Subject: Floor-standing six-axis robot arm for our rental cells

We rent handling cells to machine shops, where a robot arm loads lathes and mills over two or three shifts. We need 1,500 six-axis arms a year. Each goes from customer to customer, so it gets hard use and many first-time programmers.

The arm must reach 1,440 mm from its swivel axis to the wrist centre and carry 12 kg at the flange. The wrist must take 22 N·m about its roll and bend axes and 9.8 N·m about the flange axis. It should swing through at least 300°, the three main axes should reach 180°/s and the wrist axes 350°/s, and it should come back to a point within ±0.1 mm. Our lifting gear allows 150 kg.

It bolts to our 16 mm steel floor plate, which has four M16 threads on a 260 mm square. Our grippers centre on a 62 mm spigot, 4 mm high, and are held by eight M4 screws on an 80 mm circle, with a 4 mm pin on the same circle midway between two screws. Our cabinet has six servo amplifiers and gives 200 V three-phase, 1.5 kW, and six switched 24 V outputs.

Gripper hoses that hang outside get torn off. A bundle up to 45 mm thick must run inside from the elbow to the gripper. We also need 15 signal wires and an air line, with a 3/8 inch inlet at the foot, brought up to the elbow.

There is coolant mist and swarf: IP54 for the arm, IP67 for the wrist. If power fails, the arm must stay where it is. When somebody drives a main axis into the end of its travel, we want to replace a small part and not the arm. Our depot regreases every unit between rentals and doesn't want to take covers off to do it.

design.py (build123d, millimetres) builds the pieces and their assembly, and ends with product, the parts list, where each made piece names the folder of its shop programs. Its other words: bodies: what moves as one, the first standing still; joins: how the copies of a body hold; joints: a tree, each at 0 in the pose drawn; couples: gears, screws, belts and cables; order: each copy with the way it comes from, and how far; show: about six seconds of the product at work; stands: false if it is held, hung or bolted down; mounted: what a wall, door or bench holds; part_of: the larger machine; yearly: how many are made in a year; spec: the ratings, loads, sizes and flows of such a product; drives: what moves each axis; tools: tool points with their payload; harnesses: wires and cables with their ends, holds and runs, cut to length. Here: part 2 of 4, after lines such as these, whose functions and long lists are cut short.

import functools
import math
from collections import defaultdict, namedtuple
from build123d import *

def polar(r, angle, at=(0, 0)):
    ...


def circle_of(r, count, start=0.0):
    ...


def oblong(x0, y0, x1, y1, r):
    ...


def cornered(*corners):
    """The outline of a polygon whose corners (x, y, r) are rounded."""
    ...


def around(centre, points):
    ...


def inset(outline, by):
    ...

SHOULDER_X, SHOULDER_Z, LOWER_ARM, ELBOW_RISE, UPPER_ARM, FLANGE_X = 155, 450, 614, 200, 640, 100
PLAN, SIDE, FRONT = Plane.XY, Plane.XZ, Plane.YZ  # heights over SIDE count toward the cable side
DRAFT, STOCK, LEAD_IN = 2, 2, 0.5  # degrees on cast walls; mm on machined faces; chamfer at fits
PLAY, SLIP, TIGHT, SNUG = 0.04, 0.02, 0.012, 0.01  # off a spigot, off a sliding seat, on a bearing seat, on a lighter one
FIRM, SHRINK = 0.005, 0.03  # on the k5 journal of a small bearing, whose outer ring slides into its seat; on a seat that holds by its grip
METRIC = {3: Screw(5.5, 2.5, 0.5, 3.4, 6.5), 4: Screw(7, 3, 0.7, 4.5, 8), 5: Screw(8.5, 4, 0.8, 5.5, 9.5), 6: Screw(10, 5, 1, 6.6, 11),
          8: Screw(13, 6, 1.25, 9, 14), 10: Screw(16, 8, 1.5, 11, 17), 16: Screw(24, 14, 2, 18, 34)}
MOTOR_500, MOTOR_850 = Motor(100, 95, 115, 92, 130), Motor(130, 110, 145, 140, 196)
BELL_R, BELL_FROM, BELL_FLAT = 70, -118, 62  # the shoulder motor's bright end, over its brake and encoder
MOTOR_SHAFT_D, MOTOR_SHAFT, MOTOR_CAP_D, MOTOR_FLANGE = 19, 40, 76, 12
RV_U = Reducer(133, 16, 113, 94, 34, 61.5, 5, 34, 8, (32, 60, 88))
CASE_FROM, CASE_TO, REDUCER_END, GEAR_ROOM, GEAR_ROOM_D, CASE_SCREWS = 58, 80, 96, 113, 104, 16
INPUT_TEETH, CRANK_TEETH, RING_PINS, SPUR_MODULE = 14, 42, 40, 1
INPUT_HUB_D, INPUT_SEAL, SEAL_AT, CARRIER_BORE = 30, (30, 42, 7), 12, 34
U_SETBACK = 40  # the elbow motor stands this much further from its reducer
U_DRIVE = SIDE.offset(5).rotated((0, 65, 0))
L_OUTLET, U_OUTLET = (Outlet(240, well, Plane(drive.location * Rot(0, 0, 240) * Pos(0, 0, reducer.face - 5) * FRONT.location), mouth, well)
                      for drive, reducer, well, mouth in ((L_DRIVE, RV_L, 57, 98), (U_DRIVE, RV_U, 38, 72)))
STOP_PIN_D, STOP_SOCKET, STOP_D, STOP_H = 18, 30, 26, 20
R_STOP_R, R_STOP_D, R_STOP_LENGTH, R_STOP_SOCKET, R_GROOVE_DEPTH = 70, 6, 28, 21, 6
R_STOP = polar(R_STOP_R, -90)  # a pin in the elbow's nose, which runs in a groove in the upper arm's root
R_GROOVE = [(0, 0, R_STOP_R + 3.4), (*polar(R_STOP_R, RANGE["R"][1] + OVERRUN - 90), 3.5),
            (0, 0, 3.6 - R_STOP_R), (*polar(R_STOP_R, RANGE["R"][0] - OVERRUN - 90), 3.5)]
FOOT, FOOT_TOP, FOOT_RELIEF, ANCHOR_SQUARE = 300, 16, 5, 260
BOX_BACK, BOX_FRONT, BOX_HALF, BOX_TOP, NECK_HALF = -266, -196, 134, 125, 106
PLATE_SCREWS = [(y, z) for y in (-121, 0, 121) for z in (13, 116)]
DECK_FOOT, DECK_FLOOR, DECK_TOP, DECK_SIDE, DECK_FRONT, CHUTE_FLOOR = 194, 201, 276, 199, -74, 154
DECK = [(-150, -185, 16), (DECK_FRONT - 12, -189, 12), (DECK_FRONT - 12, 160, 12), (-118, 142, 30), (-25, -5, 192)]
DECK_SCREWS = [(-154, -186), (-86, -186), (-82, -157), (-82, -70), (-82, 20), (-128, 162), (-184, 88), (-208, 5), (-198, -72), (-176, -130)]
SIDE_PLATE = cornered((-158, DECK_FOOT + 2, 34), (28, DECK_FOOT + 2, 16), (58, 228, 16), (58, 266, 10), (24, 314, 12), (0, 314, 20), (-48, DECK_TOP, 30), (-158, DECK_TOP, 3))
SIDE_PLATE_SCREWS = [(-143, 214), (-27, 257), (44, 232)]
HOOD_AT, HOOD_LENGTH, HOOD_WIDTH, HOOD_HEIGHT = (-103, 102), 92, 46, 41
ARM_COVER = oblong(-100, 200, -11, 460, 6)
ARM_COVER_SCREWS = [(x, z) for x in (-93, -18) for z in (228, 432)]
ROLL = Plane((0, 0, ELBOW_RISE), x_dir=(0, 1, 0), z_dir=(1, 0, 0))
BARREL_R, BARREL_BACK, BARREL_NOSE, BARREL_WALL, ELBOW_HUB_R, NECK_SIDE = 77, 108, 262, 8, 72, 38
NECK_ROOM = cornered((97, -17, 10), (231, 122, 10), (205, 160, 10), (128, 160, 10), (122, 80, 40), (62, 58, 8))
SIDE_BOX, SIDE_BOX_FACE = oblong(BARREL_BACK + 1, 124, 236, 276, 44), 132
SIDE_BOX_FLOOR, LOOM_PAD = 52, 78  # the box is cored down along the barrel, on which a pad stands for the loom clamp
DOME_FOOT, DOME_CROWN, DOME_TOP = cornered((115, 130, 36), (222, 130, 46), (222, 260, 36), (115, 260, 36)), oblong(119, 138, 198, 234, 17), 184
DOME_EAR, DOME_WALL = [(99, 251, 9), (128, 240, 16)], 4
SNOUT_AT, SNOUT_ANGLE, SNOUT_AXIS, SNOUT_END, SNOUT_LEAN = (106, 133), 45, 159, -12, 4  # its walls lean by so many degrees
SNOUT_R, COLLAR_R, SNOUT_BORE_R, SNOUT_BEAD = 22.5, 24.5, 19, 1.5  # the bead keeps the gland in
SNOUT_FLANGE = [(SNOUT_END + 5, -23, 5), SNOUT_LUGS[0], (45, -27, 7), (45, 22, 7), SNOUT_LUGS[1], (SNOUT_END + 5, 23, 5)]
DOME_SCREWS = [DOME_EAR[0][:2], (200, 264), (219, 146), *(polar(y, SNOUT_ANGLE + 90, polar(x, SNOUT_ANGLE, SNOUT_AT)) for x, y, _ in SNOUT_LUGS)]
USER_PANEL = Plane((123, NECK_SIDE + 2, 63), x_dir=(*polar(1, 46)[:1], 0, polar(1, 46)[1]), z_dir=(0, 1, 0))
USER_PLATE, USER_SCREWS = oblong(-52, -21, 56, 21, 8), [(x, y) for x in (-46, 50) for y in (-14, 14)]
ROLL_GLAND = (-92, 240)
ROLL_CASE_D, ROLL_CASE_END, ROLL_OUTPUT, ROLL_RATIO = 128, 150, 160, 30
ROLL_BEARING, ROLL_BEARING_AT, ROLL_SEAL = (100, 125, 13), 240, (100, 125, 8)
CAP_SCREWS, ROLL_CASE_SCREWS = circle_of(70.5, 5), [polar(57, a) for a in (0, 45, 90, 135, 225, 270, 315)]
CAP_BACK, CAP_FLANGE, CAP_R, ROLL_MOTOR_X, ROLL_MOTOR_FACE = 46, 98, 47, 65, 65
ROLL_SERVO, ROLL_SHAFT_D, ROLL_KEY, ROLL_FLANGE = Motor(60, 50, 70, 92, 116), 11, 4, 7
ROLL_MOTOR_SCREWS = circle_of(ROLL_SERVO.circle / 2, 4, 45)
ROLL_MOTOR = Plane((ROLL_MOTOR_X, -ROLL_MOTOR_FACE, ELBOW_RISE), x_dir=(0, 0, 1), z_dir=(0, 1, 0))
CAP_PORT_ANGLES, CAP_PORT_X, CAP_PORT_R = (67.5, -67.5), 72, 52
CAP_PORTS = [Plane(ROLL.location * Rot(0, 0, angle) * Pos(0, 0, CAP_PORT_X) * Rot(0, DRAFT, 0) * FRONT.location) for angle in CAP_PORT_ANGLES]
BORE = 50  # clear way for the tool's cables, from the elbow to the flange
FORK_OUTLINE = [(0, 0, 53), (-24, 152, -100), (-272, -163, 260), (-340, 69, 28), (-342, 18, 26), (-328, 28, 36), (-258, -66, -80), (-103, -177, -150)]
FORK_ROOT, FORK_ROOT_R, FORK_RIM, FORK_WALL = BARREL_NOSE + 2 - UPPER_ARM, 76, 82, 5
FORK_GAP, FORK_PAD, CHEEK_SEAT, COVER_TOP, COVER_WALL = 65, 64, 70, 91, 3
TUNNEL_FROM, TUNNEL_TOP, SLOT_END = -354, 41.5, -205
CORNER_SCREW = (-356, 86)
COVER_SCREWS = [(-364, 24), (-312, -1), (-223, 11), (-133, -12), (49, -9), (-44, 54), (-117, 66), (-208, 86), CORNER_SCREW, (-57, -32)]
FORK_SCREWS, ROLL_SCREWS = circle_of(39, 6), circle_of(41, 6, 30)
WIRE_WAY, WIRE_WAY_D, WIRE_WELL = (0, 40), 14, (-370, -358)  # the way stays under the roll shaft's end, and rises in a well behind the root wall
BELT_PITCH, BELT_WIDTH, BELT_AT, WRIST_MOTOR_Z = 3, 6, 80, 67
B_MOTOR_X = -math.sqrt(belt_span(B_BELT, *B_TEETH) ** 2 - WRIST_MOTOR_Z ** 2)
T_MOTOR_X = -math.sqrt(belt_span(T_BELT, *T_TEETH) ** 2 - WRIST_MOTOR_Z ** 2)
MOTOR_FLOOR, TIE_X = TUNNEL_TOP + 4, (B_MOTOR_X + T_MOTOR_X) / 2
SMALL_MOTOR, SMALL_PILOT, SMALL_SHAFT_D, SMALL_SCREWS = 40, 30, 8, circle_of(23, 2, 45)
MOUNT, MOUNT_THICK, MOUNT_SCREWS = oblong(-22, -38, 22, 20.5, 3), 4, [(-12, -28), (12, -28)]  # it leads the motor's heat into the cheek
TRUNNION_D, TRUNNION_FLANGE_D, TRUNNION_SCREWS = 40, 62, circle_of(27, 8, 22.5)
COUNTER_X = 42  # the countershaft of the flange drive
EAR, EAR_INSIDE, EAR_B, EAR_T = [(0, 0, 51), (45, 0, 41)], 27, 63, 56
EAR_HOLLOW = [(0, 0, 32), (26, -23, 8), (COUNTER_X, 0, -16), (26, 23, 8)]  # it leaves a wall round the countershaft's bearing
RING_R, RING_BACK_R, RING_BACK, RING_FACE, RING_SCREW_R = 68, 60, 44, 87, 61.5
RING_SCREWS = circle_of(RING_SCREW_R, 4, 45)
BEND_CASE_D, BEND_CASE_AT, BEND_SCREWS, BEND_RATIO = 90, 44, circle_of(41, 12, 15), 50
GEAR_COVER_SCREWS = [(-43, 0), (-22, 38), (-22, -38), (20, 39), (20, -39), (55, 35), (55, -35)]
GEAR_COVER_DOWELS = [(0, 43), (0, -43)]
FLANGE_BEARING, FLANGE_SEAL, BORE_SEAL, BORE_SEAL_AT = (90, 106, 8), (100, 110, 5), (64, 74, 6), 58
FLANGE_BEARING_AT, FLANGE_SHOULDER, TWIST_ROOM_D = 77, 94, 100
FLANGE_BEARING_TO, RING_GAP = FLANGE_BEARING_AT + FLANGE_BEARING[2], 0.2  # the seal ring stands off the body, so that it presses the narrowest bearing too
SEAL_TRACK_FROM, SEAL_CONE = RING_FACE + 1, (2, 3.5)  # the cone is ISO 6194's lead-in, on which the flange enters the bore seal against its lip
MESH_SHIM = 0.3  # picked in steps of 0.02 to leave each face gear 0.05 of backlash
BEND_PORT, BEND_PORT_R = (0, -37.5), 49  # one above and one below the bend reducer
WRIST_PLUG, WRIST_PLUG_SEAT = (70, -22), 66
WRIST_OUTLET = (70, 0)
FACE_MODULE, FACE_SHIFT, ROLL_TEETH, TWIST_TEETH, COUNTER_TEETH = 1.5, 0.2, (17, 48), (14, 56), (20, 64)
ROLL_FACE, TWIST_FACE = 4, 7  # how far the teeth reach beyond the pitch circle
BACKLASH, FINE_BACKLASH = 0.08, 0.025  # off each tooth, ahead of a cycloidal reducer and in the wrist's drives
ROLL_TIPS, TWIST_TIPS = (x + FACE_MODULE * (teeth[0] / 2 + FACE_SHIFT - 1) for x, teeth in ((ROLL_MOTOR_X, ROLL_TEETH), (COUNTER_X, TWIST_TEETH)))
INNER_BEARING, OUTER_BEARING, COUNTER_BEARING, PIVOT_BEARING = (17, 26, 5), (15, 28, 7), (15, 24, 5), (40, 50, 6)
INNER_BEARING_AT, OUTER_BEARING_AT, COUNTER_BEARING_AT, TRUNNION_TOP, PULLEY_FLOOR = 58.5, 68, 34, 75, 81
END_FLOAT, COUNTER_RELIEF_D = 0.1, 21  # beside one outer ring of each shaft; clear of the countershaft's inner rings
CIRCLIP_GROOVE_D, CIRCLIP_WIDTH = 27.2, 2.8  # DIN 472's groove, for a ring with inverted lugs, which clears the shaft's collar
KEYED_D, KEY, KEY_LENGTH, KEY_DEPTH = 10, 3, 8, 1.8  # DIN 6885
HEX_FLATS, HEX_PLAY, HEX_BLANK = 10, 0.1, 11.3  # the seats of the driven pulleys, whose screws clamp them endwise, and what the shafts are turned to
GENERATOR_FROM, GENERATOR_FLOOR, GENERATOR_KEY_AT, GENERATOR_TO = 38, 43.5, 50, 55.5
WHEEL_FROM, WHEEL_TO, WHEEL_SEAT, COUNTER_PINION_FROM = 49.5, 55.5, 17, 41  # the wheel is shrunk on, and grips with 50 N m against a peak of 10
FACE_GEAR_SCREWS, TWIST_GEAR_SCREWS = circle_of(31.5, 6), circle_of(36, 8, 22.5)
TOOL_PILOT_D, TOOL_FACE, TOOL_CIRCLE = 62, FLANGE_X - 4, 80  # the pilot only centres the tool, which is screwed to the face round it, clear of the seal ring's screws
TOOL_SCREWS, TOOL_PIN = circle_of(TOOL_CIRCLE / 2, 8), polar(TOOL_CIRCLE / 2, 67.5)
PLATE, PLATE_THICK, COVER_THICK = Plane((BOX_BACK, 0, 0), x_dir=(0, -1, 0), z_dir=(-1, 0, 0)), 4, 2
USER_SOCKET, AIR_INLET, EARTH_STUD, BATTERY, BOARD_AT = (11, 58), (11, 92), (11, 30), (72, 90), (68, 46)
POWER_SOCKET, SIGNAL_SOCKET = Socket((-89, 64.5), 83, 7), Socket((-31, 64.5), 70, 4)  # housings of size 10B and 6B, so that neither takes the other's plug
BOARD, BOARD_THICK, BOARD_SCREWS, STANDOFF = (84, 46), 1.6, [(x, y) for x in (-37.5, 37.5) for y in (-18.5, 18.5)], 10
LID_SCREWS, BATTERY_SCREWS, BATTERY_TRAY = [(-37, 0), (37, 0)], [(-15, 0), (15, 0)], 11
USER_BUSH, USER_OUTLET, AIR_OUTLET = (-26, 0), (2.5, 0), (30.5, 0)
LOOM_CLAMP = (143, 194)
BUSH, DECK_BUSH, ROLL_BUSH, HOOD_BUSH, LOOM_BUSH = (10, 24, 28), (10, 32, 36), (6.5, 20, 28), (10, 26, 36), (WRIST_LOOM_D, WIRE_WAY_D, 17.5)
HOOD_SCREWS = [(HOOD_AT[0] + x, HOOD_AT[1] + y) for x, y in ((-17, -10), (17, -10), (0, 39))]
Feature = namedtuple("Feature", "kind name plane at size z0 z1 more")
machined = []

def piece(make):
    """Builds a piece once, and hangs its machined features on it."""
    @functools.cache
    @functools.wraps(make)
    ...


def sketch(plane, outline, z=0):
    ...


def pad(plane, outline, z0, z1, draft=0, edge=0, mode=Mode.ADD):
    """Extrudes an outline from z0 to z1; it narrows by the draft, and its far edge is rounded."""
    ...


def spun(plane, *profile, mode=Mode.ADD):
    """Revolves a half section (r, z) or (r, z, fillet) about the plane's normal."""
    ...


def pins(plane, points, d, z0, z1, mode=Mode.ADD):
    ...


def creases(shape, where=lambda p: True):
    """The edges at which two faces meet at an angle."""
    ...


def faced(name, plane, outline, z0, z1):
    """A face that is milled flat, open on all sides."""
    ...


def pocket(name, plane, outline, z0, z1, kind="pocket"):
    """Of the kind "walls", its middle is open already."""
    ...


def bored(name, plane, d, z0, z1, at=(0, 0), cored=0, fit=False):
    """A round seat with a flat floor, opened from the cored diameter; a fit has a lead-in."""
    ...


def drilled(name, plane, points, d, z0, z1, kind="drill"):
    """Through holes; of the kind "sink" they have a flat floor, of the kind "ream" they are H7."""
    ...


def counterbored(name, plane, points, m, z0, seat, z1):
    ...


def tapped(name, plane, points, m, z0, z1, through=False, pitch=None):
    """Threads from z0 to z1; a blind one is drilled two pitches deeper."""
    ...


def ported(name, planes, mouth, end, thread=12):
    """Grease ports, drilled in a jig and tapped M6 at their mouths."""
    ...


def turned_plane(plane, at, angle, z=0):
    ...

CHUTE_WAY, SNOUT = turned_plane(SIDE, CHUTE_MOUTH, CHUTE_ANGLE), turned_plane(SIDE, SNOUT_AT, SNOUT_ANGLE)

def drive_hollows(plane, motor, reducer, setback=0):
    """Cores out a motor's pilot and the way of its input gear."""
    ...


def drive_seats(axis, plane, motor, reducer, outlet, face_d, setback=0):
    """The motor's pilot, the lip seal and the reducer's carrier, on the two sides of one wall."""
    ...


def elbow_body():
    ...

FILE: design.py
@functools.cache
def elbow_room():
    """Barrel, side box and neck are one hollow."""
    with BuildPart() as room:
        inside, seat, nose = BARREL_R - BARREL_WALL, ROLL_CASE_D / 2 - STOCK, ROLL_BEARING[1] / 2 - 5
        spun(ROLL, (0, BARREL_BACK - 10), (seat, BARREL_BACK - 10), (seat, BARREL_BACK + 18), (inside, BARREL_BACK + 24, 4), (inside, ROLL_BEARING_AT - 8, 4),
             (nose, ROLL_BEARING_AT - 5), (nose, BARREL_NOSE + 10), (0, BARREL_NOSE + 10))
        with BuildPart() as box:
            pad(SIDE, inset(SIDE_BOX, 9), SIDE_BOX_FACE + 20, SIDE_BOX_FLOOR)
            pins(ROLL, [(0, 0)], 2 * BARREL_R, BARREL_BACK, BARREL_NOSE, Mode.SUBTRACT)
            fillet(creases(box.part, lambda p: p.Y > -SIDE_BOX_FACE), 3)
            pad(SIDE, [(*LOOM_CLAMP, 15)], BARREL_R - BARREL_WALL, LOOM_PAD, DRAFT, mode=Mode.SUBTRACT)
            pad(SIDE, oblong(160, 142, 226, 258, 28), 30, 80)
            pad(FRONT, [(*ROLL_GLAND, 16), (-SIDE_BOX_FLOOR, ROLL_GLAND[1], 16)], BARREL_BACK, BARREL_BACK + 15, mode=Mode.SUBTRACT)
            pins(SIDE, DOME_SCREWS, 12, SIDE_BOX_FACE - 16, SIDE_BOX_FACE + STOCK, Mode.SUBTRACT)
        for side in (1, -1):
            pad(SIDE, NECK_ROOM, 0, side * (NECK_SIDE - 10), edge=7)
        pad(USER_PANEL, oblong(-39, -15, 43, 15, 8), -20, 20)
    return room.part


@functools.cache
def elbow_casting():
    with BuildPart() as casting:
        add(elbow_body())
        spun(U_DRIVE, (0, RV_U.face + 5), (RV_U.spigot / 2 + 7, RV_U.face + 5, 4), (RV_U.spigot / 2 + 9, CASE_TO), (0, CASE_TO), mode=Mode.SUBTRACT)
        drive_hollows(U_DRIVE, MOTOR_500, RV_U, U_SETBACK)
        add(elbow_room(), mode=Mode.SUBTRACT)
    return casting.part


@piece
def make_elbow_housing():
    with BuildPart() as part:
        add(elbow_casting())
        drive_seats("U", U_DRIVE, MOTOR_500, RV_U, U_OUTLET, 146, U_SETBACK)
        bored("back face", ROLL, 2 * BARREL_R + 2, BARREL_BACK - STOCK, BARREL_BACK, cored=ROLL_CASE_D - 6)
        bored("reducer seat", ROLL, ROLL_CASE_D, BARREL_BACK, BARREL_BACK + 22, cored=ROLL_CASE_D - 6, fit=True)
        tapped("cap screws", ROLL, CAP_SCREWS, 5, BARREL_BACK, BARREL_BACK + 12)
        bored("nose face", ROLL, 2 * BARREL_R + 2, BARREL_NOSE + STOCK, BARREL_NOSE, cored=ROLL_BEARING[1] - 12)
        bored("bearing seat", ROLL, ROLL_BEARING[1] - TIGHT, BARREL_NOSE, ROLL_BEARING_AT, cored=ROLL_BEARING[1] - 12, fit=True)
        drilled("roll stop pin", ROLL, [R_STOP], R_STOP_D, BARREL_NOSE, BARREL_NOSE - R_STOP_SOCKET - 1, "dowel")
        faced("box rim", SIDE, oblong(70, 95, 240, 280, 2), SIDE_BOX_FACE + STOCK, SIDE_BOX_FACE)
        tapped("dome screws", SIDE, DOME_SCREWS, 4, SIDE_BOX_FACE, SIDE_BOX_FACE - 10)
        drilled("bush seat", FRONT, [ROLL_GLAND], 30, BARREL_BACK + 2, BARREL_BACK + 9, "sink")
        drilled("bush", FRONT, [ROLL_GLAND], ROLL_BUSH[1], BARREL_BACK + 9, BARREL_BACK + 17)
        drilled("clamp seat", SIDE, [LOOM_CLAMP], 26, LOOM_PAD, 76.5, "sink")
        tapped("clamp screw", SIDE, [LOOM_CLAMP], 5, 76.5, 66, through=True)
        pocket("user face", USER_PANEL, inset(USER_PLATE, -3), 1, 0)
        tapped("user screws", USER_PANEL, USER_SCREWS, 4, 0, -8)
        top = ELBOW_RISE + BARREL_R + 2
        faced("accessory pads", PLAN, oblong(125, -40, 220, 40, 2), top + 1, top)
        tapped("accessory screws", PLAN, [(x, y) for x in (140, 205) for y in (-26, 26)], 6, top, top - 9)
    return part.part


def arch(plane, foot, *stations):
    """A tunnel's shape along the plane's x, through stations (x, r); its sides lean out down to the foot."""
    across, spread = Plane(plane.origin, plane.y_dir, plane.x_dir), (SNOUT_AXIS - foot) * math.tan(math.radians(SNOUT_LEAN))
    loft([sketch(across, [(-r - spread, foot, 0), (r + spread, foot, 0), (0, SNOUT_AXIS, r)], x) for x, r in stations], ruled=True)


def snout_bore(start, end):
    return [(x, SNOUT_BORE_R - bead) for x, bead in ((start, 0), (-4, 0), (-2, SNOUT_BEAD), (2, SNOUT_BEAD), (4, 0), (end, 0))]


def dome_form(wall):
    with BuildPart() as form:
        loft([sketch(SIDE, inset(DOME_FOOT, wall), SIDE_BOX_FACE + (-2 if wall else 3)), sketch(SIDE, inset(DOME_CROWN, wall), DOME_TOP - wall)], ruled=True)
        fillet(form.faces().sort_by(Axis.Y)[0].edges(), 9 - wall)
        if wall:
            arch(SNOUT, SIDE_BOX_FACE - 3, *snout_bore(SNOUT_END - 2, 46))
        else:
            arch(SNOUT, SIDE_BOX_FACE + 1, (SNOUT_END - 2, COLLAR_R), (7, COLLAR_R), (9, SNOUT_R), (46, SNOUT_R))
        snout_mouth()
    return form.part


def snout_mouth():
    mouth = Plane(SNOUT.location * Pos(SNOUT_END + 0.5, 0, SIDE_BOX_FACE) * Rot(0, SNOUT_LEAN - 90, 0))
    pad(mouth, oblong(-10, -45, 70, 45, 0), 0, 15, mode=Mode.SUBTRACT)


@functools.cache
def dome_casting():
    with BuildPart() as casting:
        for plane, flange, top in ((SIDE, inset(SIDE_BOX, 2), 5), (SIDE, DOME_EAR, 5), (SNOUT, SNOUT_FLANGE, 6)):
            pad(plane, flange, SIDE_BOX_FACE - 1, SIDE_BOX_FACE + top, DRAFT, 2)
        snout_mouth()
        add(dome_form(0))
        add(dome_form(DOME_WALL), mode=Mode.SUBTRACT)
    return casting.part


@piece
def make_elbow_cover():
    with BuildPart() as part:
        add(dome_casting())
        faced("rim", SIDE, oblong(70, 95, 240, 280, 2), SIDE_BOX_FACE - 1, SIDE_BOX_FACE)
        counterbored("screws", SIDE, DOME_SCREWS, 4, SIDE_BOX_FACE + 7, SIDE_BOX_FACE + 4, SIDE_BOX_FACE)
    return part.part


@functools.cache
def cap_casting():
    with BuildPart() as casting:
        spun(ROLL, (0, CAP_BACK - 1), (CAP_R - 1, CAP_BACK - 1, 6), (CAP_R + 1, CAP_FLANGE - 1, 3), (BARREL_R - 0.5, CAP_FLANGE - 1, 2), (BARREL_R, BARREL_BACK + STOCK), (0, BARREL_BACK + STOCK))
        pad(ROLL, oblong(-ROLL_MOTOR_FACE + 4, -24, -20, 24, 6), CAP_FLANGE, CAP_BACK, DRAFT, 3)
        pad(ROLL, oblong(-ROLL_MOTOR_FACE - 2.5, -32, -CAP_R - 2.5, 32, 4), CAP_FLANGE, ROLL_MOTOR_X - ROLL_SERVO.square / 2 - 1, 1.5, 2)
        for port in CAP_PORTS:
            pad(port, [(0, 0, 7), (0, CAP_FLANGE - CAP_PORT_X + 2, 8)], CAP_R - 4, CAP_PORT_R, edge=1.5)
        spun(ROLL, (0, CAP_BACK - 3), (25, CAP_BACK - 3), (26, CAP_BACK + 10), (CAP_R - 6, CAP_BACK + 10, 3), (CAP_R - 4.5, BARREL_BACK + 4), (0, BARREL_BACK + 4), mode=Mode.SUBTRACT)
        pad(ROLL_MOTOR, [(0, 0, 13.5)], -4, 20, DRAFT, 2, Mode.SUBTRACT)
    return casting.part


@piece
def make_gear_cap():
    with BuildPart() as part:
        add(cap_casting())
        bored("flange face", ROLL, 2 * BARREL_R + 2, BARREL_BACK + STOCK, BARREL_BACK, cored=80)
        bored("reducer pilot", ROLL, 88, BARREL_BACK, BARREL_BACK - 4, cored=80, fit=True)
        bored("back face", ROLL, 2 * CAP_R - 4, CAP_BACK - 1, CAP_BACK, cored=50)
        bored("seal seat", ROLL, 65, CAP_BACK, CAP_BACK + 7, cored=50, fit=True)
        bored("liner way", ROLL, BORE + 6, CAP_BACK + 7, CAP_BACK + 11, cored=50)
        counterbored("screws", ROLL, CAP_SCREWS + ROLL_CASE_SCREWS, 5, CAP_FLANGE - 3, CAP_FLANGE, BARREL_BACK)
        faced("motor face", ROLL_MOTOR, oblong(-40, -36, 40, ROLL_SERVO.square / 2 + 1, 1), -4, 0)
        bored("motor pilot", ROLL_MOTOR, ROLL_SERVO.pilot, 0, 4, cored=26, fit=True)
        bored("pinion way", ROLL_MOTOR, 30, 4, PINION_TO + 1)
        tapped("motor screws", ROLL_MOTOR, ROLL_MOTOR_SCREWS, 4, 0, 10.5)
        ported("R grease port", CAP_PORTS, CAP_PORT_R, CAP_R - 10, 14)
    return part.part


# ---------------------------------------------------------------- upper arm
def cover_screws(side):
    """Ten on the side of the bend drive; the large pulley's belt leaves room for nine."""
    return COVER_SCREWS if side > 0 else COVER_SCREWS[:-1]


TUNNEL = [(0, 0, FORK_GAP), (FORK_GAP - 22, TUNNEL_TOP - 22, 22), (22 - FORK_GAP, TUNNEL_TOP - 22, 22)]


def fork_slot(wall=0):
    pad(PLAN, inset([(SLOT_END + 42, 0, 42), (-100, 60 - FORK_GAP, 60), (70, 10 - FORK_GAP, 10), (70, FORK_GAP - 10, 10), (-100, FORK_GAP - 60, 60)], -wall), -90, 110, mode=Mode.SUBTRACT)


@functools.cache
def fork_body():
    with BuildPart() as body:
        for side in (1, -1):
            pad(SIDE, inset(cornered((FORK_ROOT - STOCK, -90, 0), (-355, -90, 0), (-294, 30, 0), (-294, 90, 0), (FORK_ROOT - STOCK, 90, 0)), -STOCK), 0, side * 80, 1.2)
        spun(FRONT, (0, FORK_ROOT - 10), (FORK_ROOT_R, FORK_ROOT - 10), (FORK_ROOT_R, -280), (0, -280), mode=Mode.INTERSECT)
        for side in (1, -1):
            pad(SIDE, inset(FORK_OUTLINE, -1), 0, side * (FORK_RIM + STOCK), 1)
        for side in (1, -1):
            pad(SIDE, inset(FORK_OUTLINE, FORK_WALL), side * (FORK_RIM + 5), side * (CHEEK_SEAT + 1), DRAFT, 2, Mode.SUBTRACT)
            for point in cover_screws(side):
                pad(SIDE, [(*point, 5.5)], side * (FORK_GAP - 1), side * (FORK_RIM + STOCK), 1.5)
            pad(SIDE, [(*CORNER_SCREW, 7)], 0, side * (FORK_GAP + 3), 1.2)  # this boss runs down to the parting
    return body.part


@functools.cache
def motor_box():
    """The room of the two wrist motors, with its windows."""
    with BuildPart() as room:
        pad(SIDE, cornered((-363, MOTOR_FLOOR, 4), (-150, MOTOR_FLOOR, 4), (-150, 71, 4), (-236, 91, 200), (-363, 91, 22)), -FORK_GAP, FORK_GAP)
        fork_slot(FORK_WALL)
        pad(SIDE, oblong(T_MOTOR_X - 26, MOTOR_FLOOR + 0.5, B_MOTOR_X + 25, 88.5, 3), -CHEEK_SEAT - 4, CHEEK_SEAT + 4)
        pad(PLAN, oblong(WIRE_WELL[0], -11, WIRE_WELL[1] - 1, 11, 3), WIRE_WAY[1] + 1, 64)
    return room.part


@functools.cache
def fork_casting():
    with BuildPart() as casting:
        add(fork_body())
        fork_slot()
        pad(FRONT, TUNNEL, TUNNEL_FROM + 1, -90, mode=Mode.SUBTRACT)
        add(motor_box(), mode=Mode.SUBTRACT)
        for side in (1, -1):
            pins(SIDE, [(0, 0)], 70, side * (FORK_PAD - 1), side * (FORK_GAP + 1))
    return casting.part


@piece
def make_upper_arm():
    with BuildPart() as part:
        add(fork_casting())
        for axis, side, motor_x in (("B", 1, B_MOTOR_X), ("T", -1, T_MOTOR_X)):
            faced(axis + " rim", SIDE, inset(FORK_OUTLINE, -6), side * (FORK_RIM + STOCK), side * FORK_RIM)
            tapped(axis + " cover screws", SIDE, cover_screws(side), 4, side * FORK_RIM, side * (FORK_RIM - 9))
            bored(axis + " trunnion face", SIDE, TRUNNION_FLANGE_D + 2, side * (CHEEK_SEAT + 1), side * CHEEK_SEAT)
            bored(axis + " trunnion seat", SIDE, TRUNNION_D, side * CHEEK_SEAT, side * (FORK_PAD - 2), fit=True)
            pocket(axis + " mount seat", SIDE, oblong(motor_x - 26, 26, motor_x + 26, 89, 4.5), side * FORK_RIM, side * CHEEK_SEAT)
            tapped(axis + " mount screws", SIDE, [(motor_x + x, WRIST_MOTOR_Z + z) for x, z in MOUNT_SCREWS], 4, side * CHEEK_SEAT, side * (CHEEK_SEAT - 9))
        machined.append(Feature("line", "both trunnion seats", SIDE, [(0, 0)], TRUNNION_D, CHEEK_SEAT, -CHEEK_SEAT - 1, None))
        drilled("B trunnion screws", SIDE, TRUNNION_SCREWS, METRIC[3].clear, CHEEK_SEAT, FORK_PAD - 1)
        tapped("T trunnion screws", SIDE, TRUNNION_SCREWS, 3, -CHEEK_SEAT, 1 - FORK_PAD, through=True)
        pocket("gap", PLAN, oblong(-50, -FORK_PAD, 50, FORK_PAD, 11), 37, -37, "walls")
        bored("root face", FRONT, 2 * FORK_ROOT_R + 2, FORK_ROOT - 2 * STOCK, FORK_ROOT)
        bored("root pilot", FRONT, ROLL_BEARING[0], FORK_ROOT, FORK_ROOT + 3, fit=True)
        pocket("roll stop groove", FRONT, R_GROOVE, FORK_ROOT, FORK_ROOT + R_GROOVE_DEPTH)
        bored("bore", FRONT, BORE + 2, FORK_ROOT + 3, TUNNEL_FROM + 2)
        drilled("root screws", FRONT, FORK_SCREWS, METRIC[6].clear, FORK_ROOT + 3, TUNNEL_FROM + 1)
        drilled("root screw seats", FRONT, circle_of(21.1, len(FORK_SCREWS)), 46, TUNNEL_FROM, TUNNEL_FROM + 1, "back")
        drilled("wire way", FRONT, [WIRE_WAY], WIRE_WAY_D + 1, FORK_ROOT + 3, WIRE_WELL[1], "sink")
    return part.part


@functools.cache
def side_cover_casting(side):
    with BuildPart() as casting:
        pad(SIDE, inset(FORK_OUTLINE, 0.5), side * (FORK_RIM - 1), side * COVER_TOP, 4, 4)
        for point in cover_screws(side):
            pad(SIDE, [(*point, 5.2)], side * (FORK_RIM - 1), side * (COVER_TOP - 2), 3)
        with BuildPart(mode=Mode.SUBTRACT):
            pad(SIDE, inset(FORK_OUTLINE, FORK_WALL), side * (FORK_RIM - 2), side * (COVER_TOP - COVER_WALL), 4, 1.5)
            for point in cover_screws(side):
                pad(SIDE, [(*point, 5.9)], side * COVER_TOP, side * (FORK_RIM - 3), 3, mode=Mode.SUBTRACT)
    return casting.part


def side_cover(side):
    with BuildPart() as part:
        add(side_cover_casting(side))
        faced("rim", SIDE, inset(FORK_OUTLINE, -6), side * (FORK_RIM - 1), side * FORK_RIM)
        counterbored("screws", SIDE, cover_screws(side), 4, side * COVER_TOP, side * (FORK_RIM + 5), side * FORK_RIM)
    return part.part


@piece
def make_bend_side_cover():
    return side_cover(1)


@piece
def make_twist_side_cover():
    return side_cover(-1)


# ---------------------------------------------------------------- wrist body
# Round, with a flat on each side where it passes between the fork's cheeks
RING_CORNER = math.degrees(math.acos((EAR_B - 30) / (RING_R - 30.1)))

RING = [c for a in (0, 180) for c in ((*polar(RING_R - 30.1, a - RING_CORNER), 30), (*polar(RING_R - 30.1, a + RING_CORNER), 30), (0, 0, RING_R - 0.2))]


@functools.cache
def wrist_casting():
    with BuildPart() as casting:
        spun(FRONT, (0, RING_BACK - 4), (RING_BACK_R, RING_BACK - 2, 10), (RING_R, RING_FACE + STOCK), (0, RING_FACE + STOCK))
        pad(SIDE, oblong(0, -80, 100, 80, 0), EAR_B + STOCK, -EAR_T - STOCK, mode=Mode.INTERSECT)
        for face in (EAR_B + STOCK, -EAR_T - STOCK):
            pad(SIDE, inset(EAR, -1), 0, face, 1)
        pad(PLAN, [(*WRIST_PLUG, 8)], 45, WRIST_PLUG_SEAT + 1, 3)
        for side in (1, -1):
            pad(PLAN, [(-70, 0, EAR_INSIDE + 0.5), (RING_BACK - EAR_INSIDE - 2, 0, EAR_INSIDE + 0.5)], side * 70, 0, 1.2, mode=Mode.SUBTRACT)
        pad(SIDE, [(0, 0, 33)], EAR_B + 4, 36, DRAFT, 3, Mode.SUBTRACT)
        pad(SIDE, EAR_HOLLOW, -EAR_T - 4, -34, DRAFT, 3, Mode.SUBTRACT)
        spun(FRONT, (0, 10), (22.5, 10), (24.2, 68), (TWIST_ROOM_D / 2 - 2.5, 68, 3), (TWIST_ROOM_D / 2 - 1.5, RING_FACE + 4), (0, RING_FACE + 4), mode=Mode.SUBTRACT)
    return casting.part


@piece
def make_wrist_body():
    with BuildPart() as part:
        add(wrist_casting())
        seal_face, counter, pinion_floor = BORE_SEAL_AT + BORE_SEAL[2], (COUNTER_X, 0), 0.6 - COUNTER_PINION_FROM
        ear_face = oblong(-55, -55, RING_FACE + 4, 55, 2)
        faced("ring face", FRONT, oblong(-70, -70, 70, 70, 2), RING_FACE + STOCK, RING_FACE)
        bored("bearing seat", FRONT, FLANGE_BEARING[1] - SNUG, RING_FACE, FLANGE_BEARING_AT, cored=TWIST_ROOM_D - 7, fit=True)
        bored("gear room", FRONT, TWIST_ROOM_D, FLANGE_BEARING_AT, seal_face, cored=48)
        bored("seal seat", FRONT, BORE_SEAL[1], seal_face, BORE_SEAL_AT, cored=48, fit=True)
        bored("shaft room", FRONT, 66, BORE_SEAL_AT, BORE_SEAL_AT - 2, cored=48)
        bored("bore", FRONT, BORE + 2, BORE_SEAL_AT - 2, 10, cored=45)
        machined.append(Feature("groove", "tooth room", FRONT, [(0, 0)], TWIST_ROOM_D, seal_face, TWIST_TIPS - 1, 80))
        spun(FRONT, (40, TWIST_TIPS - 1), (TWIST_ROOM_D / 2, TWIST_TIPS - 1), (TWIST_ROOM_D / 2, seal_face + 1), (40, seal_face + 1), mode=Mode.SUBTRACT)
        tapped("ring screws", FRONT, RING_SCREWS, 5, RING_FACE, RING_FACE - 12)
        faced("B face", SIDE, ear_face, EAR_B + STOCK, EAR_B)
        bored("reducer seat", SIDE, BEND_CASE_D, EAR_B, BEND_CASE_AT, cored=60, fit=True)
        bored("reducer room", SIDE, 72, BEND_CASE_AT, 34)
        tapped("reducer screws", SIDE, BEND_SCREWS, 3, BEND_CASE_AT, BEND_CASE_AT - 9)
        faced("T face", SIDE, ear_face, -EAR_T - STOCK, -EAR_T)
        bored("wheel room", SIDE, SPUR_MODULE * (COUNTER_TEETH[1] + 4), -EAR_T, 0.8 - WHEEL_FROM, counter)
        pocket("gear window", SIDE, oblong(COUNTER_X + 2, -18, FLANGE_BEARING_AT - 1.5, 18, 5.5), -EAR_T, -44)
        bored("pinion room", SIDE, 28, 0.8 - WHEEL_FROM, pinion_floor, counter)
        bored("counter seat", SIDE, COUNTER_BEARING[1], pinion_floor, -COUNTER_BEARING_AT, counter, fit=True)
        bored("counter relief", SIDE, COUNTER_RELIEF_D, -COUNTER_BEARING_AT, 1 - COUNTER_BEARING_AT, counter)
        tapped("cover screws", SIDE, GEAR_COVER_SCREWS, 3, -EAR_T, 8 - EAR_T)
        drilled("dowels", SIDE, GEAR_COVER_DOWELS, 3, -EAR_T, 6 - EAR_T, "dowel")
        drilled("plug seat", PLAN, [WRIST_PLUG], 17, WRIST_PLUG_SEAT + 1, WRIST_PLUG_SEAT, "sink")
        tapped("grease port", PLAN, [WRIST_PLUG], 6, WRIST_PLUG_SEAT, 38, through=True)
        for name, side in (("B grease inlet", 1), ("B grease outlet", -1)):
            drilled(name + " seat", PLAN, [BEND_PORT], METRIC[5].head + 2, side * (EAR[0][2] + 1), side * BEND_PORT_R, "sink")
            tapped(name, PLAN, [BEND_PORT], 5, side * BEND_PORT_R, side * (BEND_PORT_R - 14), through=True)
    return part.part


# ---------------------------------------------------------------- covers and plates
def hood_form(wall):
    (x, y), foot = HOOD_AT, DECK_TOP + COVER_THICK - 1 - wall
    half, top = HOOD_WIDTH / 2 - wall, DECK_TOP + COVER_THICK + HOOD_HEIGHT - wall
    with BuildPart() as form:
        pad(SIDE, cornered((x - half - 1, foot, 0), (x + half + 1, foot, 0), (x + half - 1, top, 14 - wall), (x - half + 1, top, 14 - wall)), -y - HOOD_LENGTH, 0)
        pad(PLAN, oblong(x - 40, y - HOOD_LENGTH / 2 + wall, x + 40, y + HOOD_LENGTH / 2 - wall, 4), foot - 1, top + 1, 1.2, mode=Mode.INTERSECT)
    return form.part


@functools.cache
def hood_casting():
    with BuildPart() as casting:
        add(hood_form(0))
        with BuildPart(mode=Mode.SUBTRACT):
            add(hood_form(4))
            for point in HOOD_SCREWS:
                pad(PLAN, [(*point, 7)], DECK_TOP + HOOD_HEIGHT, DECK_TOP - 4, DRAFT, mode=Mode.SUBTRACT)
    return casting.part


HOOD_MOUTH = Plane((HOOD_AT[0], HOOD_AT[1] - HOOD_LENGTH / 2 + 1, DECK_TOP + COVER_THICK + 21), x_dir=(1, 0, 0), z_dir=(0, -1, 0))


@piece
def make_cable_hood():
    foot = DECK_TOP + COVER_THICK
    with BuildPart() as part:
        add(hood_casting())
        faced("rim", turned_plane(PLAN, HOOD_AT, 0), oblong(-26, -50, 26, 50, 2), foot - 1, foot)
        tapped("screws", PLAN, HOOD_SCREWS, 4, foot, foot + 10)
        drilled("bush seat", HOOD_MOUTH, [(0, 0)], HOOD_BUSH[2] + 1, 1, 0, "sink")
        drilled("bush", HOOD_MOUTH, [(0, 0)], HOOD_BUSH[1], 0, -6, "sink")
    return part.part


def plate(plane, outline, z0, thick, screws, m):
    pad(plane, outline, z0, z0 + thick)
    pins(plane, screws, METRIC[m].clear, z0, z0 + thick, Mode.SUBTRACT)


def socket_screws(socket):
    return around(socket.at, [(x, side * socket.pitch / 2) for x in (-16, 16) for side in (-1, 1)])


def socket_outline(socket, half_width, beyond_screws, r):
    return around(socket.at, oblong(-half_width, -socket.pitch / 2 - beyond_screws, half_width, socket.pitch / 2 + beyond_screws, r))


SOCKET_SCREWS = socket_screws(POWER_SOCKET) + socket_screws(SIGNAL_SOCKET)


@piece
def make_deck_cover():
    with BuildPart() as part:
        plate(PLAN, inset(DECK, 2), 0, COVER_THICK, DECK_SCREWS, 5)
        pins(PLAN, HOOD_SCREWS, METRIC[4].clear, 0, COVER_THICK, Mode.SUBTRACT)
        pad(PLAN, around(HOOD_AT, oblong(-10, -30, 10, 31, 9)), 0, COVER_THICK, mode=Mode.SUBTRACT)
    return part.part


@piece
def make_side_plate():
    with BuildPart() as part:
        plate(PLAN, SIDE_PLATE, 0, COVER_THICK, SIDE_PLATE_SCREWS, 5)
    return part.part


@piece
def make_arm_cover():
    with BuildPart() as part:
        plate(PLAN, ARM_COVER, 0, COVER_THICK, ARM_COVER_SCREWS, 5)
    return part.part


@piece
def make_user_plate():
    with BuildPart() as part:
        plate(PLAN, USER_PLATE, 0, PLATE_THICK, USER_SCREWS, 4)
        for point, d in ((USER_BUSH, BUSH[1]), (USER_OUTLET, 20.3), (AIR_OUTLET, 16.3)):
            pins(PLAN, [point], d, 0, PLATE_THICK, Mode.SUBTRACT)
    return part.part


@piece
def make_connector_plate():
    with BuildPart() as part:
        plate(PLAN, oblong(3 - BOX_HALF, FOOT_RELIEF + 1, BOX_HALF - 3, BOX_TOP - 1, 5), 0, PLATE_THICK, PLATE_SCREWS, 5)
        for socket in (POWER_SOCKET, SIGNAL_SOCKET):
            pad(PLAN, socket_outline(socket, 17.5, -9, 3), 0, PLATE_THICK, mode=Mode.SUBTRACT)
        pad(PLAN, around(BATTERY, oblong(-31, -17, 31, 17, 3)), 0, PLATE_THICK, mode=Mode.SUBTRACT)
        for point, d in ((USER_SOCKET, 20.3), (AIR_INLET, 16.3)):
            pins(PLAN, [point], d, 0, PLATE_THICK, Mode.SUBTRACT)
        drilled("standoffs", PLAN, around(BOARD_AT, BOARD_SCREWS), 4.2, PLATE_THICK, 0)
        tapped("screws", PLAN, SOCKET_SCREWS + around(BATTERY, LID_SCREWS), 4, PLATE_THICK, 0, through=True)
        tapped("earth", PLAN, [EARTH_STUD], 5, PLATE_THICK, 0, through=True)
    return part.part


@piece
def make_battery_lid():
    with BuildPart() as part:
        plate(PLAN, oblong(-43, -21, 43, 21, 5), 0, COVER_THICK, LID_SCREWS, 4)
        pins(PLAN, BATTERY_SCREWS, METRIC[3].clear, 0, COVER_THICK, Mode.SUBTRACT)
    return part.part


@piece
def make_motor_mount():
    with BuildPart() as part:
        plate(PLAN, MOUNT, 0, MOUNT_THICK, SMALL_SCREWS, 4)
        with BuildSketch():
            Circle(SMALL_PILOT / 2 + 0.15)
            with Locations(*MOUNT_SCREWS):
                SlotCenterToCenter(6, METRIC[4].clear)  # travel to tension the belt
        extrude(amount=MOUNT_THICK, mode=Mode.SUBTRACT)
    return part.part


@piece
def make_encoder_board():
    with BuildPart() as part:
        Box(*BOARD, BOARD_THICK, align=(Align.CENTER, Align.CENTER, Align.MIN))
        pins(PLAN, BOARD_SCREWS, 3.2, 0, BOARD_THICK, Mode.SUBTRACT)
    return part.part


GEAR_COVER = inset(EAR, 0.5)


@piece
def make_gear_cover():
    with BuildPart() as part:
        pad(PLAN, GEAR_COVER, EAR_T, EAR_B)
        bored("pivot seat", PLAN, PIVOT_BEARING[1] - SNUG, EAR_B, EAR_B - PIVOT_BEARING[2], fit=True)
        bored("pivot way", PLAN, PIVOT_BEARING[1] - 3, EAR_B - PIVOT_BEARING[2], EAR_T - 0.5)
        drilled("screws", PLAN, GEAR_COVER_SCREWS, METRIC[3].clear, EAR_T, EAR_T + 3.5)
        drilled("screw heads", PLAN, GEAR_COVER_SCREWS, METRIC[3].sink, EAR_B, EAR_T + 3.5, "sink")
        drilled("dowel", PLAN, GEAR_COVER_DOWELS[:1], 3, EAR_T, EAR_B, "ream")
        pocket("dowel slot", PLAN, around(GEAR_COVER_DOWELS[1], [(0, -1.5, 1.5), (0, 1.5, 1.5)]), EAR_T, EAR_T + 5.5, "slot")
        bored("counter seat", PLAN, COUNTER_BEARING[1], EAR_T, EAR_T + COUNTER_BEARING[2], (COUNTER_X, 0), fit=True)
        drilled("plug seat", PLAN, [WRIST_OUTLET], METRIC[4].sink, EAR_B, EAR_B - 2, "sink")
        tapped("grease outlet", PLAN, [WRIST_OUTLET], 4, EAR_B - 2, EAR_T, through=True)
        bored("counter relief", PLAN, COUNTER_RELIEF_D, EAR_T + COUNTER_BEARING[2], EAR_T + COUNTER_BEARING[2] + 0.5, (COUNTER_X, 0))
    return part.part


RING_TOP, RING_SCREW_SEAT = RING_FACE + 2 + FLANGE_SEAL[2], RING_FACE + 2.7


@piece
def make_seal_ring():
    """Its spigot centres it in the bearing's seat, and presses on the outer ring."""
    with BuildPart() as part:
        underside, blank = RING_FACE + RING_GAP, 2 * RING_R + 2
        stepped("outside", FLANGE_BEARING_TO, (FLANGE_BEARING[1] - 0.1, underside), (blank, RING_TOP), edge=0.3)
        stepped("inside", FLANGE_BEARING_TO, (TWIST_ROOM_D + 1, RING_TOP - FLANGE_SEAL[2]), (FLANGE_SEAL[1], RING_TOP))
        counterbored("screws", PLAN, RING_SCREWS, 5, RING_TOP, RING_SCREW_SEAT, underside)
        machined.append(Feature("outline", "outline", PLAN, RING, 0, underside, RING_TOP + 0.4, "round"))
        pad(PLAN, RING, FLANGE_BEARING_TO, RING_TOP, mode=Mode.INTERSECT)
    return part.part


# ---------------------------------------------------------------- turned pieces and gears
def stepped(kind, z0, *steps, edge=0.4, cone=None):
    """Revolves diameters (d, up to z) from z0, with their edges broken; kind is "outside" or "inside". A cone (rise, length) replaces the first edge."""
    machined.append(Feature(kind, kind, PLAN, steps, edge, z0, steps[-1][1], cone))
    spun(PLAN, (0, z0), *step_profile(kind, z0, steps, edge, cone), (0, steps[-1][1]), mode=Mode.ADD if kind == "outside" else Mode.SUBTRACT)


def step_profile(kind, z0, steps, edge, cone):
    way, profile = 1 if kind == "outside" else -1, []
    radii = [None, *(d / 2 for d, _ in steps), None]
    for before, r, after, start, end in zip(radii, radii[1:], radii[2:], [z0, *(z for _, z in steps)], (z for _, z in steps)):
        proud = [r > 3 and (other is None or way * (r - other) > edge + 0.05) for other in (before, after)]
        profile += [(r - way * edge, start), (r, start + edge)] if proud[0] else [(r, start)]
        profile += [(r, end - edge), (r - way * edge, end)] if proud[1] else [(r, end)]
    if cone:
        profile[:2] = [(radii[1] - way * cone[0], z0), (radii[1], z0 + cone[1])]
    return profile


def tooth_half(module, teeth, r, backlash, shift):
    """Half the angle that a 20 degree involute tooth takes up at radius r."""
    involute, pressure = lambda a: math.tan(a) - a, math.radians(20)
    base = module * teeth / 2 * math.cos(pressure)
    return (math.pi / 2 + 2 * shift * math.tan(pressure) - backlash / module) / teeth + involute(pressure) - involute(math.acos(min(base / r, 1)))


def hobbed(module, teeth, z0, z1, backlash=BACKLASH, shift=0):
    machined.append(Feature("hob", "teeth", PLAN, teeth, module, z0, z1, {"backlash": backlash, "shift": shift}))
    pitch = module * teeth / 2
    root, tip = pitch - (1.25 - shift) * module, pitch + 1.1 * module
    start = max(pitch * math.cos(math.radians(20)), root)
    with BuildSketch(PLAN.offset(z0)) as gaps:
        with BuildSketch(mode=Mode.PRIVATE) as gap:
            with BuildLine():
                ends = []
                for side in (1, -1):
                    flank = [polar(r, side * math.degrees(math.pi / teeth - tooth_half(module, teeth, r, backlash, shift))) for r in (root, start, pitch, tip)]
                    ThreePointArc(*flank[1:])
                    if start > root:
                        Line(*flank[:2])
                    ends.append(flank)
                Line(ends[0][0], ends[1][0])
                ThreePointArc(ends[0][3], (tip + 0.5, 0), ends[1][3])
            make_face()
        with PolarLocations(0, teeth, 180 / teeth):
            add(gap.sketch)
    extrude(gaps.sketch, z1 - z0, dir=(0, 0, 1), mode=Mode.SUBTRACT)


def face_gap(teeth, r):
    """Half widths, at the tips and at the root, of a face gear's tooth gap. At each radius r it is the rack on which the pinion rolls there."""
    pinion, wheel = teeth
    rolling, slope = r * pinion / wheel, math.tan(math.acos(FACE_MODULE * wheel / 2 * math.cos(math.radians(20)) / r))
    half = rolling * tooth_half(FACE_MODULE, pinion, rolling, -FINE_BACKLASH, FACE_SHIFT)
    return [half + (rolling - FACE_MODULE * (pinion / 2 + k)) * slope for k in (FACE_SHIFT - 1, 1.25)]


def face_teeth(teeth, tips, width):
    root, pitch = tips + (2.25 - FACE_SHIFT) * FACE_MODULE, FACE_MODULE * teeth[1] / 2
    radii = [pitch - 1.2 + (width + 1.9) * k / 4 for k in range(5)]
    machined.append(Feature("face teeth", "teeth", PLAN, teeth, FACE_MODULE, tips, root, radii))
    with BuildPart(mode=Mode.PRIVATE) as gap:
        loft([sketch(FRONT, [(-top, tips, 0), (top, tips, 0), (floor, root, 0), (-floor, root, 0)], r) for r in radii for top, floor in [face_gap(teeth, r)]])
    with PolarLocations(0, teeth[1]):
        add(gap.part, mode=Mode.SUBTRACT)


def keyway(width, to, z0, z1):
    machined.append(Feature("broach", "keyway", PLAN, to, width, z0, z1, None))
    with Locations((0, 0, z0)):
        Box(to, width, z1 - z0, align=(Align.MIN, Align.CENTER, Align.MIN), mode=Mode.SUBTRACT)


def hexagon(flats):
    return [(*corner, 0) for corner in circle_of(flats / math.sqrt(3), 6)]


def hex_seat(end, shoulder):
    machined.append(Feature("flats", "hexagon", PLAN, hexagon(HEX_FLATS - HEX_PLAY), HEX_FLATS - HEX_PLAY, end, shoulder, None))
    waste = sketch(PLAN, [(0, 0, HEX_BLANK)], shoulder) - sketch(PLAN, machined[-1].at, shoulder)
    extrude(waste, end - shoulder, dir=(0, 0, 1), mode=Mode.SUBTRACT)


def keyseat(name, z):
    ends = [(0, z + way * (KEY_LENGTH - KEY) / 2, KEY / 2) for way in (-1, 1)]
    machined.append(Feature("slot", name, FRONT, ends, KEY, KEYED_D / 2, KEYED_D / 2 - KEY_DEPTH, None))
    pad(FRONT, ends, KEYED_D / 2 - KEY_DEPTH, KEYED_D / 2, mode=Mode.SUBTRACT)


@piece
def make_stop_pin():
    with BuildPart() as part:
        stepped("outside", -STOP_SOCKET, (STOP_PIN_D + SHRINK, 0), (STOP_PIN_D - 0.2, STOP_H), (STOP_PIN_D + 4, STOP_H + 2), edge=LEAD_IN)
    return part.part


INPUT_END = REDUCER_END + 9
KEYWAY_END, KEYWAY_RELIEF_D = MOTOR_SHAFT - 4, 25  # the blind keyway runs out into a groove, which takes the chips


def input_gear(setback):
    """Its heights count from the motor's flange."""
    with BuildPart() as part:
        end = INPUT_END + setback
        stepped("outside", 8, (INPUT_HUB_D, 48 + setback / 2), (18, end - 24), (11.4, end - 11), (SPUR_MODULE * (INPUT_TEETH + 2), end))
        stepped("inside", 8, (MOTOR_SHAFT_D, MOTOR_SHAFT), (METRIC[5].clear, end))
        machined.append(Feature("recess", "keyway relief", PLAN, None, KEYWAY_RELIEF_D, KEYWAY_END, MOTOR_SHAFT, MOTOR_SHAFT_D))
        pins(PLAN, [(0, 0)], KEYWAY_RELIEF_D, KEYWAY_END, MOTOR_SHAFT, Mode.SUBTRACT)
        keyway(6, MOTOR_SHAFT_D / 2 + 2.8, 8, KEYWAY_END)
        hobbed(SPUR_MODULE, INPUT_TEETH, end - 11, end)
    return part.part


@piece
def make_input_gear():
    return input_gear(0)


@piece
def make_long_input_gear():
    return input_gear(U_SETBACK)


PINION_FROM, PINION_TO = 5, 30


@piece
def make_roll_pinion():
    with BuildPart() as part:
        stepped("outside", PINION_FROM, (20, PINION_TO - 7), (FACE_MODULE * (ROLL_TEETH[0] + 2), PINION_TO))
        stepped("inside", PINION_FROM, (ROLL_SHAFT_D, PINION_TO))
        keyway(ROLL_KEY, ROLL_SHAFT_D / 2 + 1.8, PINION_FROM, PINION_TO)
        hobbed(FACE_MODULE, ROLL_TEETH[0], PINION_TO - 7, PINION_TO, FINE_BACKLASH, FACE_SHIFT)
    return part.part


ROLL_INPUT, ROLL_INPUT_D, ROLL_HOLLOW, ROLL_END, LINER_D = 88, 72, 56, FORK_ROOT + UPPER_ARM + 3, 54
ROLL_GEAR_SEAT, ROLL_SHIM = ROLL_INPUT - MESH_SHIM, (67, ROLL_INPUT_D, MESH_SHIM)
LINER_SEAL, LINER_SEAT, LINER_SEAT_TO = (LINER_D, 65, 7), 55, ROLL_OUTPUT + 40


@piece
def make_roll_gear():
    with BuildPart() as part:
        pitch_d = FACE_MODULE * ROLL_TEETH[1]
        stepped("outside", ROLL_TIPS, (pitch_d + 2 * ROLL_FACE, ROLL_INPUT + 3))
        stepped("inside", ROLL_TIPS, (pitch_d - 1, ROLL_INPUT - 4), (ROLL_HOLLOW, ROLL_GEAR_SEAT), (ROLL_INPUT_D, ROLL_INPUT + 3))
        drilled("screws", PLAN, FACE_GEAR_SCREWS, METRIC[3].clear, ROLL_INPUT - 4, ROLL_GEAR_SEAT)
        face_teeth(ROLL_TEETH, ROLL_TIPS, ROLL_FACE)
    return part.part


@piece
def make_roll_shaft():
    with BuildPart() as part:
        neck = ROLL_BEARING_AT - 1
        stepped("outside", ROLL_OUTPUT - 3, (70 - PLAY, ROLL_OUTPUT), (96, ROLL_OUTPUT + 8), (62, neck), (ROLL_BEARING[0] + TIGHT, ROLL_BEARING_AT + ROLL_BEARING[2]), (ROLL_BEARING[0] - PLAY, ROLL_END), edge=LEAD_IN)
        stepped("inside", ROLL_OUTPUT - 3, (LINER_SEAT, LINER_SEAT_TO), (LINER_SEAT + 0.4, ROLL_END), edge=LEAD_IN)
        drilled("reducer screws", PLAN, ROLL_SCREWS, METRIC[5].clear, ROLL_OUTPUT, ROLL_OUTPUT + 8)
        drilled("driver holes", PLAN, [p for p in ROLL_SCREWS if math.dist(p, WIRE_WAY) > 5], METRIC[5].sink, ROLL_END, neck)
        drilled("wire way", PLAN, [WIRE_WAY], WIRE_WAY_D, ROLL_END, neck)
        tapped("fork screws", PLAN, FORK_SCREWS, 6, ROLL_END, ROLL_END - 14)
    return part.part


@piece
def make_liner():
    with BuildPart() as part:
        stepped("outside", CAP_BACK - 3, (LINER_D, CAP_BACK + 13), (LINER_SEAT - 0.3, ROLL_OUTPUT - 2), (LINER_SEAT + SHRINK, LINER_SEAT_TO), (LINER_SEAT - 0.3, ROLL_END - 1))
        pins(PLAN, [(0, 0)], BORE, 0, ROLL_END, Mode.SUBTRACT)
    return part.part


@piece
def make_trunnion():
    with BuildPart() as part:
        stepped("outside", EAR_T, (TRUNNION_D - SLIP, CHEEK_SEAT), (TRUNNION_FLANGE_D, TRUNNION_TOP))
        stepped("inside", EAR_T, (INNER_BEARING[1], INNER_BEARING_AT + INNER_BEARING[2]), (23.5, OUTER_BEARING_AT - END_FLOAT), (OUTER_BEARING[1], TRUNNION_TOP))
        machined.append(Feature("recess", "circlip groove", PLAN, None, CIRCLIP_GROOVE_D, INNER_BEARING_AT - 1.3, INNER_BEARING_AT, INNER_BEARING[1]))  # DIN 472
        pins(PLAN, [(0, 0)], *machined[-1][4:7], Mode.SUBTRACT)
        drilled("screws", PLAN, TRUNNION_SCREWS, METRIC[3].clear, TRUNNION_TOP, CHEEK_SEAT)
    return part.part


# The pulley's screw clamps the outer bearing's inner ring against a shoulder of the shaft, so none of its force passes through balls.
PULLEY_END = ((19.5, INNER_BEARING_AT), (INNER_BEARING[0] + FIRM, OUTER_BEARING_AT), (OUTER_BEARING[0] + FIRM, TRUNNION_TOP - 0.2), (HEX_BLANK, PULLEY_FLOOR - 0.2))
HEX_FROM, HEX_TO = (z for _, z in PULLEY_END[-2:])


@piece
def make_bend_shaft():
    """Its pulley's screw runs through it, and draws the wave generator against its collar."""
    with BuildPart() as part:
        stepped("outside", GENERATOR_FLOOR + 0.5, (KEYED_D - SLIP, GENERATOR_TO), *PULLEY_END, edge=0.2)
        keyseat("generator key", GENERATOR_KEY_AT)
        hex_seat(HEX_TO, HEX_FROM)
        drilled("screw way", PLAN, [(0, 0)], 4.3, HEX_TO, GENERATOR_FLOOR + 0.5)
    return part.part


@piece
def make_twist_shaft():
    with BuildPart() as part:
        stepped("outside", WHEEL_FROM - 0.5, (SPUR_MODULE * (COUNTER_TEETH[0] + 2), WHEEL_TO + 0.5), *PULLEY_END, edge=0.2)
        hobbed(SPUR_MODULE, COUNTER_TEETH[0], WHEEL_FROM - 0.5, INNER_BEARING_AT, FINE_BACKLASH)
        hex_seat(HEX_TO, HEX_FROM)
        tapped("pulley screw", PLAN, [(0, 0)], 4, HEX_TO, PULLEY_FLOOR - 11)
    return part.part


@piece
def make_countershaft():
    with BuildPart() as part:
        journal, width = COUNTER_BEARING[0] + FIRM, COUNTER_BEARING[2]
        stepped("outside", COUNTER_BEARING_AT + 0.2, (journal, COUNTER_BEARING_AT + width), (17.5, COUNTER_PINION_FROM), (FACE_MODULE * (TWIST_TEETH[0] + 2), WHEEL_FROM),
                (WHEEL_SEAT + SHRINK, EAR_T - END_FLOAT), (journal, EAR_T + width - 0.4), edge=0.3)
        hobbed(FACE_MODULE, TWIST_TEETH[0], COUNTER_PINION_FROM, WHEEL_FROM, FINE_BACKLASH, FACE_SHIFT)
    return part.part


@piece
def make_counter_wheel():
    with BuildPart() as part:
        stepped("outside", WHEEL_FROM, (SPUR_MODULE * (COUNTER_TEETH[1] + 2), WHEEL_TO))
        stepped("inside", WHEEL_FROM, (WHEEL_SEAT, WHEEL_TO), edge=0.3)
        hobbed(SPUR_MODULE, COUNTER_TEETH[1], WHEEL_FROM, WHEEL_TO, FINE_BACKLASH)
    return part.part


TWIST_WEB = FLANGE_BEARING_AT - 8


@piece
def make_twist_gear():
    with BuildPart() as part:
        pitch_d, back = FACE_MODULE * TWIST_TEETH[1], FLANGE_BEARING_AT - MESH_SHIM
        stepped("outside", TWIST_TIPS, (pitch_d + 2 * TWIST_FACE, TWIST_TIPS + 10), (FLANGE_SHOULDER, back), edge=0.2)
        stepped("inside", TWIST_TIPS, (pitch_d - 1, TWIST_WEB), (BORE_SEAL[0], back - 1), (FLANGE_BEARING[0] + 0.4, back), edge=0.2)
        drilled("screws", PLAN, TWIST_GEAR_SCREWS, METRIC[3].clear, TWIST_WEB, back - 1)
        face_teeth(TWIST_TEETH, TWIST_TIPS, TWIST_FACE)
    return part.part


@piece
def make_tool_flange():
    with BuildPart() as part:
        shoulder = FLANGE_BEARING_AT - 1
        stepped("outside", BORE_SEAL_AT - 1, (BORE_SEAL[0] - PLAY, shoulder), (FLANGE_BEARING[0] + TIGHT, FLANGE_BEARING_TO), (FLANGE_SHOULDER, SEAL_TRACK_FROM), (FLANGE_SEAL[0], TOOL_FACE), (TOOL_PILOT_D, FLANGE_X), cone=SEAL_CONE)
        stepped("inside", BORE_SEAL_AT - 1, (BORE, FLANGE_X))
        tapped("tool screws", PLAN, TOOL_SCREWS, 4, TOOL_FACE, TOOL_FACE - 8)
        drilled("tool pin", PLAN, [TOOL_PIN], 4, TOOL_FACE, TOOL_FACE - 6, "dowel")
        tapped("gear screws", PLAN, TWIST_GEAR_SCREWS, 3, shoulder, shoulder + 10)
    return part.part


# ---------------------------------------------------------------- bought units
def discs(z0, *steps, mode=Mode.ADD):
    """A stack of plain diameters (d, up to z)."""
    starts = [z0, *(z for _, z in steps)]
    spun(PLAN, (0, z0), *(p for start, (d, end) in zip(starts, steps) for p in ((d / 2, start), (d / 2, end))), (0, starts[-1]), mode=mode)


def motor_sockets(motor):
    """Mouths of the power and the encoder socket, which face +y."""
    if motor is MOTOR_850:
        return [(BELL_FLAT + 16, 22, z - motor.body) for z in (14, -22)]
    return (motor.square / 2 + 11, -22, 14 - motor.body), (MOTOR_CAP_D / 2 + 12, -22, 22 - motor.length)


def servo_flange(motor):
    """Adds the flange to a motor's body, and clears the rotor's room."""
    extrude(sketch(PLAN, oblong(*(way * motor.square / 2 for way in (-1, -1, 1, 1)), 0)) & sketch(PLAN, [(0, 0, motor.circle / 2 + 10)]), MOTOR_FLANGE, dir=(0, 0, -1))
    discs(0, (motor.pilot - PLAY, 4))
    pins(PLAN, circle_of(motor.circle / 2, 4, 45), METRIC[8].clear, -MOTOR_FLANGE, 0, Mode.SUBTRACT)
    discs(10 - motor.length, (MOTOR_SHAFT_D + 0.1, 9 - motor.body), (motor.square / 2 + 1, -15), (MOTOR_SHAFT_D + 0.1, 4), mode=Mode.SUBTRACT)


@piece
def make_servo(motor):
    with BuildPart() as part:
        with BuildSketch():
            RegularPolygon(motor.square / 2 - 2, 8, major_radius=False, rotation=22.5)
        extrude(amount=-motor.body)
        discs(8 - motor.length, (MOTOR_CAP_D + 2, -1))  # brake housing
        for (x, y, z), d in zip(motor_sockets(motor), (22, 16)):
            pad(SIDE, [(x - 16, z, d / 2), (x, z, d / 2)], -y, 10 - y)
        servo_flange(motor)
    return part.part


BELL_BOLTS = [polar(BELL_R - 3, quarter + angle) for quarter in (0, 180) for angle in (68, 112)]
BELL_TO = 8 - MOTOR_850.length


def key_flutes():
    pins(PLAN, circle_of(MOTOR_850.circle / 2 + 2, 4, 45), 20, -MOTOR_850.length, 0, Mode.SUBTRACT)
